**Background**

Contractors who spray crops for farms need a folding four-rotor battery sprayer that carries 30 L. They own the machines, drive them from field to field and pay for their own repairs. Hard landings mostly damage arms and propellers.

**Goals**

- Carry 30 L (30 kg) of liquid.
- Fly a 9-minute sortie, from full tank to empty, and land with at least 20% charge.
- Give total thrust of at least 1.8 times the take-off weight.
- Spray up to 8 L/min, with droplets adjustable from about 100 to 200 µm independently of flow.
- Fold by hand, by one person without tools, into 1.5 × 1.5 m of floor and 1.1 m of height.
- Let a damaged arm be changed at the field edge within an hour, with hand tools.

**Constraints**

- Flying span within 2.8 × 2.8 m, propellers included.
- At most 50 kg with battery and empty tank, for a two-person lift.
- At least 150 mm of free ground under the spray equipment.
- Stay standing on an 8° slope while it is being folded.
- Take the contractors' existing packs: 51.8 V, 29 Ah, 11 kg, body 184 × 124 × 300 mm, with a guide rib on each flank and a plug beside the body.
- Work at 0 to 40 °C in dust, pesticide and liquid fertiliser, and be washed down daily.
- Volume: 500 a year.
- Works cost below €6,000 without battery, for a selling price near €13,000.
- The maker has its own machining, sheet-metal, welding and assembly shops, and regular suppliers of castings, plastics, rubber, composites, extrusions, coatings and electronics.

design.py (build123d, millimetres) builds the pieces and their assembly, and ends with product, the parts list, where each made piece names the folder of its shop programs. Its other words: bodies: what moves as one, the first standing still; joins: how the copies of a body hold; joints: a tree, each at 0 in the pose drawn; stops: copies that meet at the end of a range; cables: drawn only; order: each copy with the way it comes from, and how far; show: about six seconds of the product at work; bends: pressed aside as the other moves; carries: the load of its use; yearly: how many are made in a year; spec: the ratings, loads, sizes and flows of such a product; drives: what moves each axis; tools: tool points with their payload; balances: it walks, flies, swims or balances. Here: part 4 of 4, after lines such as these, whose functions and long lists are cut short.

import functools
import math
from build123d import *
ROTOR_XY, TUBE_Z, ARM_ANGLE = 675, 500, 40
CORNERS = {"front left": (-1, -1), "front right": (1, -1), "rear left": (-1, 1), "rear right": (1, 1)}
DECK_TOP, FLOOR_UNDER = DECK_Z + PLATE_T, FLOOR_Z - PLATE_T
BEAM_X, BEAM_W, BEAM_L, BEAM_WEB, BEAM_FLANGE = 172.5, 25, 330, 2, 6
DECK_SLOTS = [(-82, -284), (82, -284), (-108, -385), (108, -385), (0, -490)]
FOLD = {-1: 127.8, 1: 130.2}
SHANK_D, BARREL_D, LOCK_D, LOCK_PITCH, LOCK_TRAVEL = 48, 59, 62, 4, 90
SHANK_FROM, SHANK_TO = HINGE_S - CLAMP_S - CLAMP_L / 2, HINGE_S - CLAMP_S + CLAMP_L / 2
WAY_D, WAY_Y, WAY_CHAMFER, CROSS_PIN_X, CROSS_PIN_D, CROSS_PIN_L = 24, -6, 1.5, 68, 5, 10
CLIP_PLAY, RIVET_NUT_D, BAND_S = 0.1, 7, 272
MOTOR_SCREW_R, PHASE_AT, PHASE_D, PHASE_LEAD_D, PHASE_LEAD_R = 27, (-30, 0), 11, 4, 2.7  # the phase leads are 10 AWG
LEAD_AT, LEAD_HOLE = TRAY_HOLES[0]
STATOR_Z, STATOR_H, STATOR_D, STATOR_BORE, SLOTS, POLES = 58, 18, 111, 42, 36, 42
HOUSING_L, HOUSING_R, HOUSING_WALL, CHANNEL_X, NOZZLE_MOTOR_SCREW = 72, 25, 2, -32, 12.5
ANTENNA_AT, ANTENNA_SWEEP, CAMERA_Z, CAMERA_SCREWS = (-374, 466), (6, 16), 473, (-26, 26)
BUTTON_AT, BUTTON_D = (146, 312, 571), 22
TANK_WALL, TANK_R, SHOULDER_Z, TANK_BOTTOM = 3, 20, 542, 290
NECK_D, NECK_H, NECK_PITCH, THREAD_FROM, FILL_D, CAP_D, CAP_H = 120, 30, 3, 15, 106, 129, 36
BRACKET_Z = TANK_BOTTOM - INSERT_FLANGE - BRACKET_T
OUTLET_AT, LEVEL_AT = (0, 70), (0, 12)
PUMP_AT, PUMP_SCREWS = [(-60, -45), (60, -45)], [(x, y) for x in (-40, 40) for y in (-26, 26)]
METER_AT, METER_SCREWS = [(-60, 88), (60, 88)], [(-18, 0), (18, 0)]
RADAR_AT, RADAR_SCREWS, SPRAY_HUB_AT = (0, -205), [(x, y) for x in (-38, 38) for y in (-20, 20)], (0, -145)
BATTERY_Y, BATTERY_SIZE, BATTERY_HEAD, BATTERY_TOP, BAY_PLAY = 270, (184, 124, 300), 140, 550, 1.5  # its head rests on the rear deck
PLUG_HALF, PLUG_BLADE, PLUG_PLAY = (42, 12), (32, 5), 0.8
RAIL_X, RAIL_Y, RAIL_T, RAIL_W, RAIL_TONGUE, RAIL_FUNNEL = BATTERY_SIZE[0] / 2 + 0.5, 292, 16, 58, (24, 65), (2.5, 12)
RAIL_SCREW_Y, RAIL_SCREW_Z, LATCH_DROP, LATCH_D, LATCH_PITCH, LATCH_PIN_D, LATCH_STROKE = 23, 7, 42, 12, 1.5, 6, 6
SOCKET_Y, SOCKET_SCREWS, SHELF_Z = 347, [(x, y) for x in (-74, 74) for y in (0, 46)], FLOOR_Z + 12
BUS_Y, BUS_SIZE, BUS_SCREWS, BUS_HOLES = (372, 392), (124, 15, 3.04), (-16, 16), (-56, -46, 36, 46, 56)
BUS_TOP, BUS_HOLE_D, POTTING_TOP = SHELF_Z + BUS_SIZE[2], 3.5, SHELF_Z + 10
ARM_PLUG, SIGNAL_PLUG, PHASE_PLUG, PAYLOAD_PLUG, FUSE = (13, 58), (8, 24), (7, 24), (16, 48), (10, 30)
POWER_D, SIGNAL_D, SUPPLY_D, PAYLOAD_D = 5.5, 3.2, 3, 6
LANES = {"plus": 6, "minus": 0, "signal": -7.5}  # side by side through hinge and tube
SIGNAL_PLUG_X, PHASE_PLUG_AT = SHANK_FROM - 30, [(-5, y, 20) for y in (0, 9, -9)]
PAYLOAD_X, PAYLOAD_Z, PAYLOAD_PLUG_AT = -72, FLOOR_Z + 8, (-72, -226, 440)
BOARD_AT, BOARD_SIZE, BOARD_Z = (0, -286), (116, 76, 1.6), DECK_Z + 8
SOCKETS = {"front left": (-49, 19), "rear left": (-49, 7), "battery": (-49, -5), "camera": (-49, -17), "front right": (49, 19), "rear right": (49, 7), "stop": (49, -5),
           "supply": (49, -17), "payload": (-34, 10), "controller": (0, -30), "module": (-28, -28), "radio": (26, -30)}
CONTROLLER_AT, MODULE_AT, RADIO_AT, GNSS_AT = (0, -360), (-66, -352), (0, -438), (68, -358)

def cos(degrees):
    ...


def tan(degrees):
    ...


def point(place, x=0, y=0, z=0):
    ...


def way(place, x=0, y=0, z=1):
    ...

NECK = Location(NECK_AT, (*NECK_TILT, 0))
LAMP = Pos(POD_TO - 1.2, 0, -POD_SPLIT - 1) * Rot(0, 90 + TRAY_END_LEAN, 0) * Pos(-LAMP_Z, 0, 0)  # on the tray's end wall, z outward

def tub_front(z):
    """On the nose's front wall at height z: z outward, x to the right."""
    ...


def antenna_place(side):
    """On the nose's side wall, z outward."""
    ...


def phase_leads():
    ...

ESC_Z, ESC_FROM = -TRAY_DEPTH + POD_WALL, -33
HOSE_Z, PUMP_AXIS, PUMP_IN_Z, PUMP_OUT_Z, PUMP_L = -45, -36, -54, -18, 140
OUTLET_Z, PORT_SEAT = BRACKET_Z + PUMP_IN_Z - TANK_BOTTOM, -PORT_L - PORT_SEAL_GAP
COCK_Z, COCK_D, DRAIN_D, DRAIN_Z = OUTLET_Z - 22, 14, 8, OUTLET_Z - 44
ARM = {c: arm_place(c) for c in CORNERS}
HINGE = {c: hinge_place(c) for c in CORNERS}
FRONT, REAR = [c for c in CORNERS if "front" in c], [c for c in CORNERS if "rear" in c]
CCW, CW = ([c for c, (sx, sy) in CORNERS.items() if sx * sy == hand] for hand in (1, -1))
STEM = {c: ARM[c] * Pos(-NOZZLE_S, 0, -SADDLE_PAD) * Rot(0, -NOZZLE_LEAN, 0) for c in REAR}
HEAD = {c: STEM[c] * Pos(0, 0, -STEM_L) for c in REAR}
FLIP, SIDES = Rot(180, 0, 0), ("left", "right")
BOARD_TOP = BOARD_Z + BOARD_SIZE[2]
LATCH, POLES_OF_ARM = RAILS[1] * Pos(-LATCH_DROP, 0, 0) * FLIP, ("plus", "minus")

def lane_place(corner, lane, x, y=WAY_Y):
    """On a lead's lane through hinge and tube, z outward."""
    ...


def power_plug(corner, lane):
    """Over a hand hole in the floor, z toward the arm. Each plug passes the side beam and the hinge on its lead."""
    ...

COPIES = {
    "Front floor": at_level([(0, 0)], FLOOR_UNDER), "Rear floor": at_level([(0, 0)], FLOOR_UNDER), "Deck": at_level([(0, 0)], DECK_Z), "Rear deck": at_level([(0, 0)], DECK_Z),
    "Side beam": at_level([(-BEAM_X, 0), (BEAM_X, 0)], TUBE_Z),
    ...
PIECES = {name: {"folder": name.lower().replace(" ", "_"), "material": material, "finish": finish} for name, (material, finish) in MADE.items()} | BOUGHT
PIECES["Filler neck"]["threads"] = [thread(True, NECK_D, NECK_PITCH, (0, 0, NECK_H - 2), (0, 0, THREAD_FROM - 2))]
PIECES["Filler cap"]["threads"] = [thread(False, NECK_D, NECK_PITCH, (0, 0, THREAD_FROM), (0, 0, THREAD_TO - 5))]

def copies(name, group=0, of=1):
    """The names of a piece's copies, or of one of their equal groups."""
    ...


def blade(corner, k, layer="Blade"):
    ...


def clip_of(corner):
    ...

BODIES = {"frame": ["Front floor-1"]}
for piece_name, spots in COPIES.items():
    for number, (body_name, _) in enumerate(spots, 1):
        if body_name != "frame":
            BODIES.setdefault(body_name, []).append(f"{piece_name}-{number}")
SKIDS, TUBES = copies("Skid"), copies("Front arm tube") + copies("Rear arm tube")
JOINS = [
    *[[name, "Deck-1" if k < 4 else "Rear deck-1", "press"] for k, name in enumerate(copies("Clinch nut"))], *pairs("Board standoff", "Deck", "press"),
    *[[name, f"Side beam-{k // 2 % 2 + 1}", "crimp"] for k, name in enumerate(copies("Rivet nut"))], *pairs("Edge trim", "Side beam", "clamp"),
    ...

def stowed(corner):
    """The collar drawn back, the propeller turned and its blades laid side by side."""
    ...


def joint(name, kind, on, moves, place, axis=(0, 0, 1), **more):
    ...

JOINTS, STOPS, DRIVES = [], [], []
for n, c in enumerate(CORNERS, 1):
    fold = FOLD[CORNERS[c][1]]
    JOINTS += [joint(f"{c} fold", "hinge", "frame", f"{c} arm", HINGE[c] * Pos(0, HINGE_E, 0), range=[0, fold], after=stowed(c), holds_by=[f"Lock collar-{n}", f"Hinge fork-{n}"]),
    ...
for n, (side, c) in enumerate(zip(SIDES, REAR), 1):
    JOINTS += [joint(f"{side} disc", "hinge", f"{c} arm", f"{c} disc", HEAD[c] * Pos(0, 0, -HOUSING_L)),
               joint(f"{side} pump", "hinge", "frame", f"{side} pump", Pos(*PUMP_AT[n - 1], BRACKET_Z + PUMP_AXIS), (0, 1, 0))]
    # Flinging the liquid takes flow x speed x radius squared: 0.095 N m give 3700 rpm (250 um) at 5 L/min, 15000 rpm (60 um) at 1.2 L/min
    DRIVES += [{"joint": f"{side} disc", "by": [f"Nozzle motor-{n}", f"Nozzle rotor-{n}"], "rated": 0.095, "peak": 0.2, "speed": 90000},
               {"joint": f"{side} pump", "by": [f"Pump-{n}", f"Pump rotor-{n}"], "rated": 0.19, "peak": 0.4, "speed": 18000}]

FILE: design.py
JOINTS += [joint("cap", "screw", "frame", "cap", NECK, pitch=NECK_PITCH, range=[0, 1620], comes_out=True),
           joint("drain", "hinge", "frame", "drain", Pos(*OUTLET_AT, TANK_BOTTOM + COCK_Z), (0, 1, 0), range=[0, 90], holds_by=["Drain cock-1", "Outlet-1"]),
           joint("latch", "slide", "frame", "latch", LATCH, range=[0, LATCH_STROKE], holds_by=["Latch pin-1", "Latch body-1"]),
           joint("battery", "slide", "frame", "battery", Pos(0, RAIL_Y, TUBE_Z), range=[0, BATTERY_SIZE[2]], comes_out=True, after={"latch": LATCH_STROKE}, holds_by="hand")]
STOPS.append({"joint": "battery", "at": 0, "between": ["Battery-1", "Rear deck-1"]})


# ---------------------------------------------------------------- order of assembly
def put(names, toward=(0, 0, 1), travel=40):
    return {"put": [names] if isinstance(names, str) else names, "from": list(toward), "travel": travel}


def group(name, first, steps, toward, travel):
    return [{"group": name, "steps": [{"put": [first]}, *steps]}, put("@" + name, toward, travel)]


def place_of(copy):
    name, number = copy.rsplit("-", 1)
    return COPIES[name][int(number) - 1][1]


def driven(names, travel=30):
    """Screws, nuts and pins that come in along their own z."""
    return put(names, way(place_of(names[0])), travel)


BELOW = (0, 0, -1)


def frame_steps():
    steps = [{"put": ["Front floor-1"]}]
    for k, side in enumerate((-1, 1)):
        nuts = copies("Rivet nut", k, 4) + copies("Rivet nut", k + 2, 4)
        trims = [put(trim, (0, end, 0), 15) for trim, end in zip(copies("Edge trim", k, 2), (-1, 1))]
        steps += group(f"beam {k + 1}", f"Side beam-{k + 1}", [put(nuts, (side, 0, 0), 20), *trims], (0, 0, 1), 80)
    steps += [driven(copies("Beam screw", 0, 4)), put("Rear floor-1", BELOW), driven(copies("Beam screw", 1, 4)), put(copies("Root clamp")[::2])]
    for n, c in enumerate(CORNERS, 1):
        steps += group(f"fork {n}", f"Hinge fork-{n}", [put(f"Lock ring-{n}", way(ARM[c], 1, 0, 0), 50)], (0, 0, 1), 70)
    for n in range(1, 5):
        steps += group(f"clamp {n}", f"Root clamp-{2 * n}", [put(f"Clocking pin-{n}")], (0, 0, 1), 50)
    steps += [put("Battery socket-1"), driven(copies("Socket screw")), *group("plus bus", "Bus plate-1", [put("Feed fuse-1")], (0, 0, 1), 40), put("Bus plate-2"), driven(copies("Bus screw"))]
    steps += [{"put": ["Bus potting-1"], "in_place": "poured"}, put(copies("Battery rail"), travel=80), driven(copies("Rail screw", 0, 2)), put("Bulkhead-1", travel=80)]
    steps += [put(["Latch body-1", "Latch pin-1"], way(LATCH), 25), put(copies("Arm plug")[1::2] + copies("Signal plug")), put(copies("Arm plug")[::2])]
    steps += group("deck", "Deck-1", [put(copies("Clinch nut")[:4] + copies("Board standoff"), BELOW), put(copies("Post")[:4], BELOW), driven(copies("Post screw")[:4])], (0, 0, 1), 100)
    steps += group("rear deck", "Rear deck-1", [put(copies("Clinch nut")[4:] + copies("Post")[4:], BELOW), driven(copies("Post screw")[4:8])], (0, 0, 1), 100)
    steps += [driven(copies("Beam screw", 1, 2)), driven(copies("Post screw")[8:]), driven(copies("Rail screw", 1, 2))]
    for n in (1, 2):
        steps += group(f"skid {n}", SKIDS[n - 1], [put([f"{name}-{n}", f"{name}-{n + 2}"], travel=70) for name in ("Leg sleeve", "Leg plate")], BELOW, 40)
    steps += [driven(copies("Clamp bolt"), 100)]
    steps += [{"put": copies("Clamp nut", k, 4), "path": [[0, 0, -20], list(way(ARM[c], 150, 0, 0))]} for k, c in enumerate(CORNERS)]
    for k, c in enumerate(CORNERS):
        pads = [put(pad, way(place_of(pad), 1, 0, 0.2), 30) for pad in copies("Clip pad", k, 4)]
        steps += [*group(f"clip {k + 1}", clip_of(c), pads, (CORNERS[c][0], 0, 0), 40), driven(copies("Clip screw", k, 4))]
    steps += [put(f"Root gasket-{n}", way(ARM[c], 1, 0, 0), 90) for n, c in enumerate(FRONT, 1)]
    steps += [put("Hub board-1"), driven(copies("Board screw")), put(["Flight controller-1", "Power module-1", "Radio-1", "Satellite receiver-1"])]
    fittings = [put("Floor seal-1", travel=110), put("Camera-1", way(tub_front(CAMERA_Z))), driven(copies("Camera screw"), 15)]
    for n in (1, 2):
        fittings += [driven([f"Antenna-{n}"]), driven([f"Antenna nut-{n}"], 12)]
    steps += [{"group": "tub", "steps": [{"put": ["Nose tub-1"]}, *fittings]}, {"put": ["@tub"], "path": [[0, 0, -105], [0, -360, 0]]}, driven(copies("Tub screw"))]
    return steps + [put("Canopy gasket-1"), put("Sill strip-1"), put(copies("Tank pad"))]


def tank_steps():
    ports = [put(copies("Tank insert") + copies("Tank port"), BELOW, 20), put("Port seal-2", BELOW, 10), put("Level switch-1", BELOW, 70)]
    steps = group("tank", "Tank-1", [put("Filler neck-1", way(NECK)), *ports], (0, 0, 1), 360)
    steps += [{"put": copies("Tank screw", k, 2), "path": [[0, 0, -95], [side * 150, 0, 0]]} for k, side in enumerate((-1, 1))]
    steps += [put("Pump bracket-1", BELOW, 290), driven(copies("Bracket screw"), 290), put("Port seal-1", BELOW, 290), put(["Outlet-1", "Drain cock-1"], BELOW, 330)]
    steps += [put([f"Pump-{n}", f"Pump rotor-{n}"], BELOW, 290) for n in (1, 2)]
    return steps + [put(copies("Flowmeter") + ["Radar-1", "Spray hub-1"], BELOW, 290), driven(copies("Payload screw"), 290), put("Payload plug-1", (-1, 0, 0), 30)]


def nozzle_steps(c):
    n, up = REAR.index(c) + 1, way(STEM[c])
    own = lambda name: copies(name, n - 1, 2)
    disc = group(f"disc {n}", f"Disc hub-{n}", [put(f"Spray disc-{n}", -up), put(f"Disc cover-{n}", up)], -up, 40)
    head = [put(f"Shaft seal-{n}", -up), put([f"Nozzle motor-{n}", f"Nozzle rotor-{n}"], up, 115), driven(own("Nozzle motor screw")), *disc, driven(own("Disc nut")), driven(own("Check valve"), 80)]
    lower, upper = own("Nozzle saddle")
    inside = [{"put": own(name), "path": [[0, 0, -depth], list(-up * 130)]} for name, depth in (("Stem limiter", 7), ("Stem screw", 17))]
    hanger = [put(f"Nozzle stem-{n}", -up), *inside, *group(f"head {n}", f"Nozzle housing-{n}", head, -up, 40), driven(own("Housing screw"), 18)]
    return [*group(f"nozzle {n}", lower, hanger, BELOW, 40), put(upper), *[driven([name], 18) for name in own("Saddle screw")]]


def arm_steps(c):
    n, out, pin = list(CORNERS).index(c) + 1, way(ARM[c], 1, 0, 0), way(HINGE[c])
    own = lambda name: copies(name, n - 1, 4)
    tube = [*[driven([name]) for name in own("Hinge bush")], put(TUBES[n - 1], out, 80), *[driven([name]) for name in own("Cross pin")]]
    steps = [*group(f"arm {n}", f"Hinge knuckle-{n}", tube, out, 30), put(own("Hinge pin"), pin, 55),
             {"put": own("Lock collar"), "path": [list(out * 3 * LOCK_PITCH), list(out * 610)], "lead": LOCK_PITCH, "at": list(HINGE[c].position)}]
    bearings = list(zip(own("Bearing outer ring"), own("Bearing inner ring")))
    bell = group(f"bell {n}", f"Motor bell-{n}", [put(own("Motor shaft"), travel=70), put(own("Magnet ring"), BELOW, 60)], (0, 0, 1), 70)
    motor = [put(list(bearings[0]), BELOW), put(own("Bearing spacer"), travel=50), put(own("Preload washer")), put(list(bearings[1])), put(own("Stator")), *bell, put(own("Shaft washer"), BELOW),
             driven(own("Shaft screw")), put(own("Motor dish"), BELOW), put(own("Pod body"), BELOW), driven(own("Motor screw"), 50), put(own("Phase grommet"), BELOW, 50), put(own("Phase plug"), BELOW)]
    lamp = way(ARM[c] * LAMP)
    tray = [put(own("Speed controller")), put(own("Lamp"), lamp), put(own("Lamp cover"), lamp), driven(own("Lamp screw"))]
    if c in REAR:
        steps.append(put(f"Hose band-{n - 2}", out, BAND_S - 25))
        tray.insert(0, put(f"Tray grommet-{n - 2}", BELOW, 12))
    steps += [*group(f"motor {n}", f"Stator hub-{n}", motor, (0, 0, 1), 50), *group(f"tray {n}", f"Pod tray-{n}", tray, BELOW, 50), driven(own("Pod screw"), 60), driven(own("Clocking screw"))]
    steps += nozzle_steps(c) if c in REAR else []
    washers, rings = ([put(copies(name, k, 8)) for k in (n - 1, n + 3)] for name in ("Blade washer", "Friction ring"))
    blades = [step for k, eye in enumerate(own("Blade sleeve")) for step in group(f"blade {n} {k + 1}", eye, [put(blade(c, k, "Blade core")), put(blade(c, k))], (0, 0, 1), 40)]
    return steps + [put(own("Prop hub")), driven(own("Hub screw")), put(own("Blade bush")), washers[0], rings[0], *blades, rings[1], washers[1], put(own("Prop plate")), driven(own("Blade bolt"), 40)]


ORDER = [*frame_steps(), *tank_steps(), *group("cover", "Rear cover-1", [put("Stop button-1"), put("Button nut-1", BELOW, 25)], (0, 0, 1), 140), put("Canopy-1"), driven(copies("Cover screw"), 60),
         *[step for c in CORNERS for step in arm_steps(c)], put("Strainer-1", way(NECK), 110),
         *group("cap", "Filler cap-1", [put("Cap seal-1", -way(NECK)), put("Cap vent-1", way(NECK))], way(NECK), 50),
         {**put("Battery-1", travel=380), "aside": {"Latch pin-1": [LATCH_STROKE, 0, 0]}}]


# ---------------------------------------------------------------- cables and hoses
def lead(d, finish, *runs):
    """A cable along corners, bent to a little over three diameters; each run is a body and its corners."""
    spots = [(body, Vector(p)) for body, *points in runs for p in points]
    ways = [(b - a).normalized() for (_, a), (_, b) in zip(spots, spots[1:])]
    through = [(*spots[0], ways[0])]
    for (body, p), before, after in zip(spots[1:], ways, ways[1:]):
        turn, r = before.get_angle(after), 3.2 * d
        if turn < 1:
            through.append((body, p, before))
            continue
        middle = p + (after - before).normalized() * r * (1 / cos(turn / 2) - 1)
        through += [(body, p - before * r * tan(turn / 2), before), *[(body, middle, (before + after).normalized())] * (turn > 50), (body, p + after * r * tan(turn / 2), after)]
    through.append((*spots[-1], ways[-1]))
    return {"d": d, "finish": finish, "through": [[body, [round(v, 2) for v in p], [round(v, 4) for v in along]] for body, p, along in through]}


RED, DARK, HOSE, DUCT_X, PAST_RAIL_X = "red rubber", "black rubber", "white plastic", BEAM_X - 4.5, RAIL_X + RAIL_T + 4.5
LEADS = {"plus": (POWER_D, RED), "minus": (POWER_D, DARK), "signal": (SIGNAL_D, DARK)}
LEVELS = {"front": 489, "rear": 484.5, "aside": 480, "plus": 476.5, "minus": 473}  # the hub board's leads, one above the other through bulkhead and side beam


def socket(name, z=0):
    return BOARD_AT[0] + SOCKETS[name][0], BOARD_AT[1] + SOCKETS[name][1], BOARD_TOP + z


SLACK = [(140 + 42 * k, 20 * (-1) ** k) for k in range(7)]  # the leads lie in waves in the tube, 60 mm longer than it; folding draws 51


def lane_point(c, lane, *at):
    return lane_place(c, lane, *at).position


def plug_to_fork(c, lane):
    """From the arm's half of a plug to the line of the fork's bore."""
    if lane == "signal":
        return [lane_point(c, lane, SIGNAL_PLUG_X + SIGNAL_PLUG[1])]
    (sx, sy), plug = CORNERS[c], power_plug(c, lane)
    if sy < 0:
        return [point(plug, z=ARM_PLUG[1]), point(plug, z=ARM_PLUG[1] + 10), lane_point(c, lane, SHANK_FROM - 10)]
    corner = lane_point(c, lane, SHANK_FROM - 42)
    return [point(plug, z=ARM_PLUG[1]), point(plug, z=ARM_PLUG[1] + 10), (sx * PAST_RAIL_X, 260, corner.Z), corner]


def arm_lead(c, lane):
    """The speed controller's own lead, from its plug through hinge and tube."""
    tube = [lane_point(c, lane, *at) for at in [(12, WAY_Y), (105, WAY_Y), *SLACK]] + [point(ARM[c], x, 0, LANES[lane] - 2) for x in (-140, ESC_FROM)]
    return lead(*LEADS[lane], ("frame", *plug_to_fork(c, lane), lane_point(c, lane, -12)), (f"{c} arm", *tube))


def through_duct(side, z):
    """From the rear bay to the mouth of the side beam in the front bay."""
    return [(side * PAST_RAIL_X, 186, z), (side * DUCT_X, 186, z), (side * DUCT_X, -184, z)]


def power_lead(c, lane):
    (sx, sy), plug = CORNERS[c], power_plug(c, lane)
    x, y = BUS_HOLES[{(-1, 1): 0, (-1, -1): 1, (1, -1): 3, (1, 1): 4}[sx, sy]], BUS_Y[lane == "minus"]
    corner = point(plug, z=-20)
    z = TUBE_Z + 6 if sy > 0 else TUBE_Z + 13 + LANES[lane]
    ahead = [] if sy > 0 else [(sx * PAST_RAIL_X, 352, z), *through_duct(sx, z), (corner.X, -184, z)]
    return lead(*LEADS[lane], ("frame", (x, y, BUS_TOP), (x, y, z), *ahead, corner, plug.position))


def from_board(name, z, d=SIGNAL_D):
    """Up from a socket, over the board's edge and down through the deck to height z."""
    x, y, _ = socket(name)
    slot = math.copysign(DECK_SLOTS[1][0], x)
    return [socket(name), socket(name, 10 + 3.2 * d), (slot, y, BOARD_TOP + 10 + 3.2 * d), (slot, y, z)]


def to_duct(side, z):
    return [(side * DECK_SLOTS[1][0], -184, z), *through_duct(side, z)[::-1]]


def signal_lead(c):
    (sx, sy), plug = CORNERS[c], [lane_point(c, "signal", SIGNAL_PLUG_X - back) for back in (22, 0)]
    if sy < 0:
        return lead(SIGNAL_D, DARK, ("frame", *from_board(c, LEVELS["front"]), (sx * DECK_SLOTS[1][0], -200, LEVELS["front"]), *plug))
    return lead(SIGNAL_D, DARK, ("frame", *from_board(c, LEVELS["rear"]), *to_duct(sx, LEVELS["rear"])[:3], *plug))


def jumper(d, start, end, z):
    """Between two sockets that face up."""
    return lead(d, DARK, ("frame", start, (*start[:2], z), (*end[:2], z), end))


def straight(d, start, end, finish=DARK):
    return lead(d, finish, ("frame", start, end))


def pod_leads(c):
    """The controller's three phase leads lie in a loop, so that their plugs are mated and parted with the tray lowered."""
    spot, body = lambda *p: point(ARM[c], *p), f"{c} arm"
    leads = [lead(2, DARK, (body, point(ARM[c] * LAMP, -7, 0, -7.5), point(ARM[c] * LAMP, -7, 0, 0)))]
    for (dx, dy), (x, y, z) in zip(phase_leads(), PHASE_PLUG_AT):
        tail, end, low = (PHASE_AT[0] + dx, PHASE_AT[1] + dy), x + PHASE_PLUG[1], z - 26
        leads += [lead(PHASE_LEAD_D, DARK, (body, spot(*tail, STATOR_Z - 1), spot(*tail, z), spot(x - 5, y, z), spot(x, y, z))),
                  lead(PHASE_LEAD_D, DARK, (body, spot(end, y, z), spot(end + 15, y, z), spot(end + 15, y, low), spot(ESC_FROM + 12, y, low)))]
    return leads


def nozzle_leads(c):
    sx, spot, head = CORNERS[c][0], lambda *p: point(ARM[c], *p), lambda *p: point(HEAD[c], *p)
    loop = [(20, 50, -46), (-8, 64, -70), (-70, 30, -68), (-90, 0, -66)] if sx < 0 else [(-98, 0, -46)]  # the left lead's spare length hangs beside its pod
    motor = [spot(*LEAD_AT, ESC_Z + 4), spot(*LEAD_AT, -46), *[spot(*p) for p in loop], head(40, 0, 2), head(4, 0, 2), head(4, 0, -21)]
    meter = (sx * METER_AT[1][0], METER_AT[1][1] + 26, BRACKET_Z + PUMP_OUT_Z)
    hose = [("frame", meter, (meter[0], 160, meter[2]), (sx * 185, 185, 330), spot(-600, -sx * 8, HOSE_Z)),
            (f"{c} arm", spot(-480, -sx * 6, HOSE_Z), spot(-330, 0, HOSE_Z), spot(-172, 0, HOSE_Z), head(CHANNEL_X, 0, 62), head(CHANNEL_X, 0, 28))]
    return [lead(4, DARK, (f"{c} arm", *motor)), lead(8, HOSE, *hose)]


def payload_leads():
    hub_z, (hub_x, hub_y) = BRACKET_Z - 14, SPRAY_HUB_AT
    (x, y, z), (_, slot_y, high) = PAYLOAD_PLUG_AT, socket("payload", 34)
    leads = [lead(PAYLOAD_D, DARK, ("frame", socket("payload"), socket("payload", 34), (x - 1, slot_y, high), (x, slot_y, PAYLOAD_Z), (x, y, PAYLOAD_Z), (x, y, z))),
             lead(PAYLOAD_D, DARK, ("frame", (x, y, z - PAYLOAD_PLUG[1]), (x, y, 370), (x, hub_y - 34, hub_z + 24), (x, hub_y, hub_z), (-40, hub_y, hub_z))),
             straight(4, (0, hub_y - 15, hub_z), (0, RADAR_AT[1] + 30, hub_z)), straight(2.5, (0, LEVEL_AT[1] - 6, hub_z), (0, hub_y + 15, hub_z))]
    for side, (x, y), (_, meter_y) in zip((-1, 1), PUMP_AT, METER_AT):
        suck, push, port = BRACKET_Z + PUMP_IN_Z, BRACKET_Z + PUMP_OUT_Z, y + PUMP_L / 2
        leads += [straight(4, (side * 37, hub_y + 15, hub_z - 5), (side * 37, y - PUMP_L / 2, hub_z - 5)),
                  lead(2.5, DARK, ("frame", (x + side * 13, meter_y, push), (side * 100, meter_y, push), (side * 100, meter_y - 30, hub_z - 24), (side * 100, hub_y, hub_z - 24), (side * 20, hub_y, hub_z - 24),
                                   (side * 20, hub_y, BRACKET_Z - 22))),
                  lead(11.8, HOSE, ("frame", (side * 14, OUTLET_AT[1], suck), (x, OUTLET_AT[1], suck), (x, port, suck))), straight(8, (x, port, push), (x, meter_y - 26, push), HOSE)]
    return leads


def avionics_leads():
    top, (fx, fy), (rx, ry), low = DECK_TOP + 8, CONTROLLER_AT, RADIO_AT, LEVELS["aside"]
    leads = [jumper(3, socket("controller"), (fx, fy + 15, DECK_TOP + 18), 569), jumper(3, socket("module"), (MODULE_AT[0] + 8, MODULE_AT[1] + 15, DECK_TOP + 14), 566),
             jumper(2.5, socket("radio"), (26, ry + 12, DECK_TOP + 16), 565), straight(3, (MODULE_AT[0] + 18, fy, top), (fx - 36, fy, top)),
             straight(3, (fx + 36, GNSS_AT[1], top), (GNSS_AT[0] - 25, GNSS_AT[1], top)), straight(3, (fx, fy - 25, top), (rx, ry + 22, top)),
             lead(SIGNAL_D, DARK, ("frame", *from_board("camera", 520), (-76, -450, 520), point(tub_front(CAMERA_Z), z=-40), point(tub_front(CAMERA_Z)))),
             lead(SIGNAL_D, DARK, ("frame", *from_board("stop", low), *to_duct(1, low), (PAST_RAIL_X, 270, low), (*BUTTON_AT[:2], 500), (*BUTTON_AT[:2], BUTTON_AT[2] - 25))),
             lead(SIGNAL_D, DARK, ("frame", *from_board("battery", low), *to_duct(-1, low), (-PAST_RAIL_X, SOCKET_Y, low), (-PLUG_HALF[0], SOCKET_Y, low)))]
    for side in (-1, 1):
        plug = antenna_place(side)
        leads.append(lead(2, DARK, ("frame", (side * 35, ry + 14, top), (side * 108, ry + 22, top), (side * 108, ry + 26, 490), point(plug, z=-30), point(plug, z=-9))))
    for pole, y, dy, high, end in (("plus", BUS_Y[0], 2.5, 529, BUS_TOP + FUSE[1]), ("minus", BUS_Y[1], -2.5, 525, BUS_TOP)):
        x, z = BUS_HOLES[2], LEVELS[pole]
        board = [Vector(p) + Vector(0, dy, 0) for p in from_board("supply", z, SUPPLY_D)]
        riser = [(PAST_RAIL_X, 326, z), (100, 345 - dy, z), (100, 345 - dy, high)]
        leads.append(lead(SUPPLY_D, LEADS[pole][1], ("frame", *board, *to_duct(1, z), *riser, (x, y, high), (x, y, end))))
    return leads


# Rails
#   51.8 V (58.8 V full), 190 A in hover with a full tank, 600 A for seconds: battery, its own switch and protection, socket, potted bus plates, and by two 150 A plugs
#   at each root a 10 AWG silicone pair to each speed controller (45 A, 150 A for seconds).
#   51.8 V, 4 A: bus plate, 20 A fuse and a 16 AWG pair to the hub board, where each branch has its own fuse:
#     7 A: by the payload lead to the spray hub, which feeds both pumps (1.2 A each, 2.5 A at their peak);
#     2 A: the power module, behind a diode and a capacitor that bridge the dip while another branch's fuse blows;
#     1 A: a 100 V step-down converter, 12 V 0.4 A, for the radio;
#     1 A: a second one, 12 V 0.7 A, for the camera with its lamps, and by the payload lead the radar.
#   12 V, 5 mA: the enable line, from the battery's rail by a resistor, a Zener diode and a capacitor of its own; the spray hub reads it through 10 k,
#   the flight controller at 3.2 V through a divider.
#   5 V, 1 A: power module, for flight controller and satellite receiver; the spray hub makes its own for flowmeters and level switch.
# Drives and inputs
#   Each rotor: its speed controller, by three fine-stranded 10 AWG leads in FEP (77 A, 173 A for seconds) and their plugs; no brake or encoder.
#   The controller takes the first CAN bus and the enable line by the signal lead, and feeds its lamp.
#   Each spray disc: the driver in its motor, fed with 51.8 V, 3.5 A and its speed signal by the rear speed controller above it.
#   Each pump: its own driver, by a lead from the spray hub, which is on the second CAN bus and also reads flowmeters, level switch and radar.
#   Battery: current, charge, cell voltages and temperature, by the socket's data pins and their lead, on the second CAN bus.
#   Stop button: opens the enable line of all four speed controllers and of the spray hub.
CABLES = [*[power_lead(c, lane) for c in CORNERS for lane in POLES_OF_ARM], *map(signal_lead, CORNERS), *[arm_lead(c, lane) for c in CORNERS for lane in LANES],
          *[cable for c in CORNERS for cable in pod_leads(c)], *[cable for c in REAR for cable in nozzle_leads(c)], *payload_leads(), *avionics_leads()]
# The vented tank bears only its liquid's weight. Each pump gives 5 L/min against the 1.9 bar that meter, hose and valve take, and 5 bar if they are blocked.
FLOWS = [{"of": "water", "bar": 0.05, "in": [0, 0, TUBE_Z], "out": [12, OUTLET_AT[1], TANK_BOTTOM + OUTLET_Z], "bore": 7},
         {"of": "water", "bar": 0.05, "in": [0, 0, TUBE_Z], "out": [*OUTLET_AT, TANK_BOTTOM + DRAIN_Z + 2], "open": {"drain": 90}, "shut": {"drain": 0}, "bore": 7},
         *[{"of": "water", "bar": 5, "in": list(point(HEAD[c], CHANNEL_X, 0, 26)), "out": list(point(HEAD[c], CHANNEL_X, 0, 2 - HOUSING_L)), "bore": 3.4} for c in REAR]]
SPIN = {**{f"{c} rotor": (1 if c in CCW else -1) * 2160 for c in CORNERS}, **{f"{side} {what}": 2880 for side in SIDES for what in ("disc", "pump")}}
product = {
    "name": "Folding four-rotor crop sprayer, 30 L", "yearly": 500, "pieces": PIECES, "bodies": BODIES, "joins": JOINS, "joints": JOINTS, "stops": STOPS, "drives": DRIVES,
    "tools": [{"on": "Tank-1", "at": [0, 0, 470], "payload_kg": 30}], "balances": True, "cables": CABLES, "order": ORDER,
    "bends": [[pad, tube] for k, tube in enumerate(TUBES) for pad in copies("Clip pad", k, 4)], "carries": [{"on": ["Tank-1"], "newtons": 300}],
    "show": [{"light": True, "seconds": 0.2}, {"move": SPIN, "seconds": 3, "steady": True}, {"move": {name: SPIN.get(name, 0) + to for c in CORNERS for name, to in stowed(c).items()}, "seconds": 1.2},
             {"move": {f"{c} fold": FOLD[-1] for c in FRONT}, "seconds": 1.2}, {"move": {f"{c} fold": FOLD[1] for c in REAR}, "seconds": 1.2}],
    # The battery puts the centre of mass 42 mm behind the rotors' middle with a full tank, 76 mm with an empty one; the rear rotors bear 53 to 56% of the weight
    # Hover takes 9.9 kW with a full tank and 4.6 kW with an empty one; a sortie of 0.15 h averages 7.2 kW, 72% of the pack
    "spec": {"grams": 36800, "volts": 51.8, "watts": 9900, "run_hours": 0.15, "flows": FLOWS, "loads": [{"in": "Tank-1", "bar": 0.05}, {"in": "Filler cap-1", "bar": 0.05}]},
}
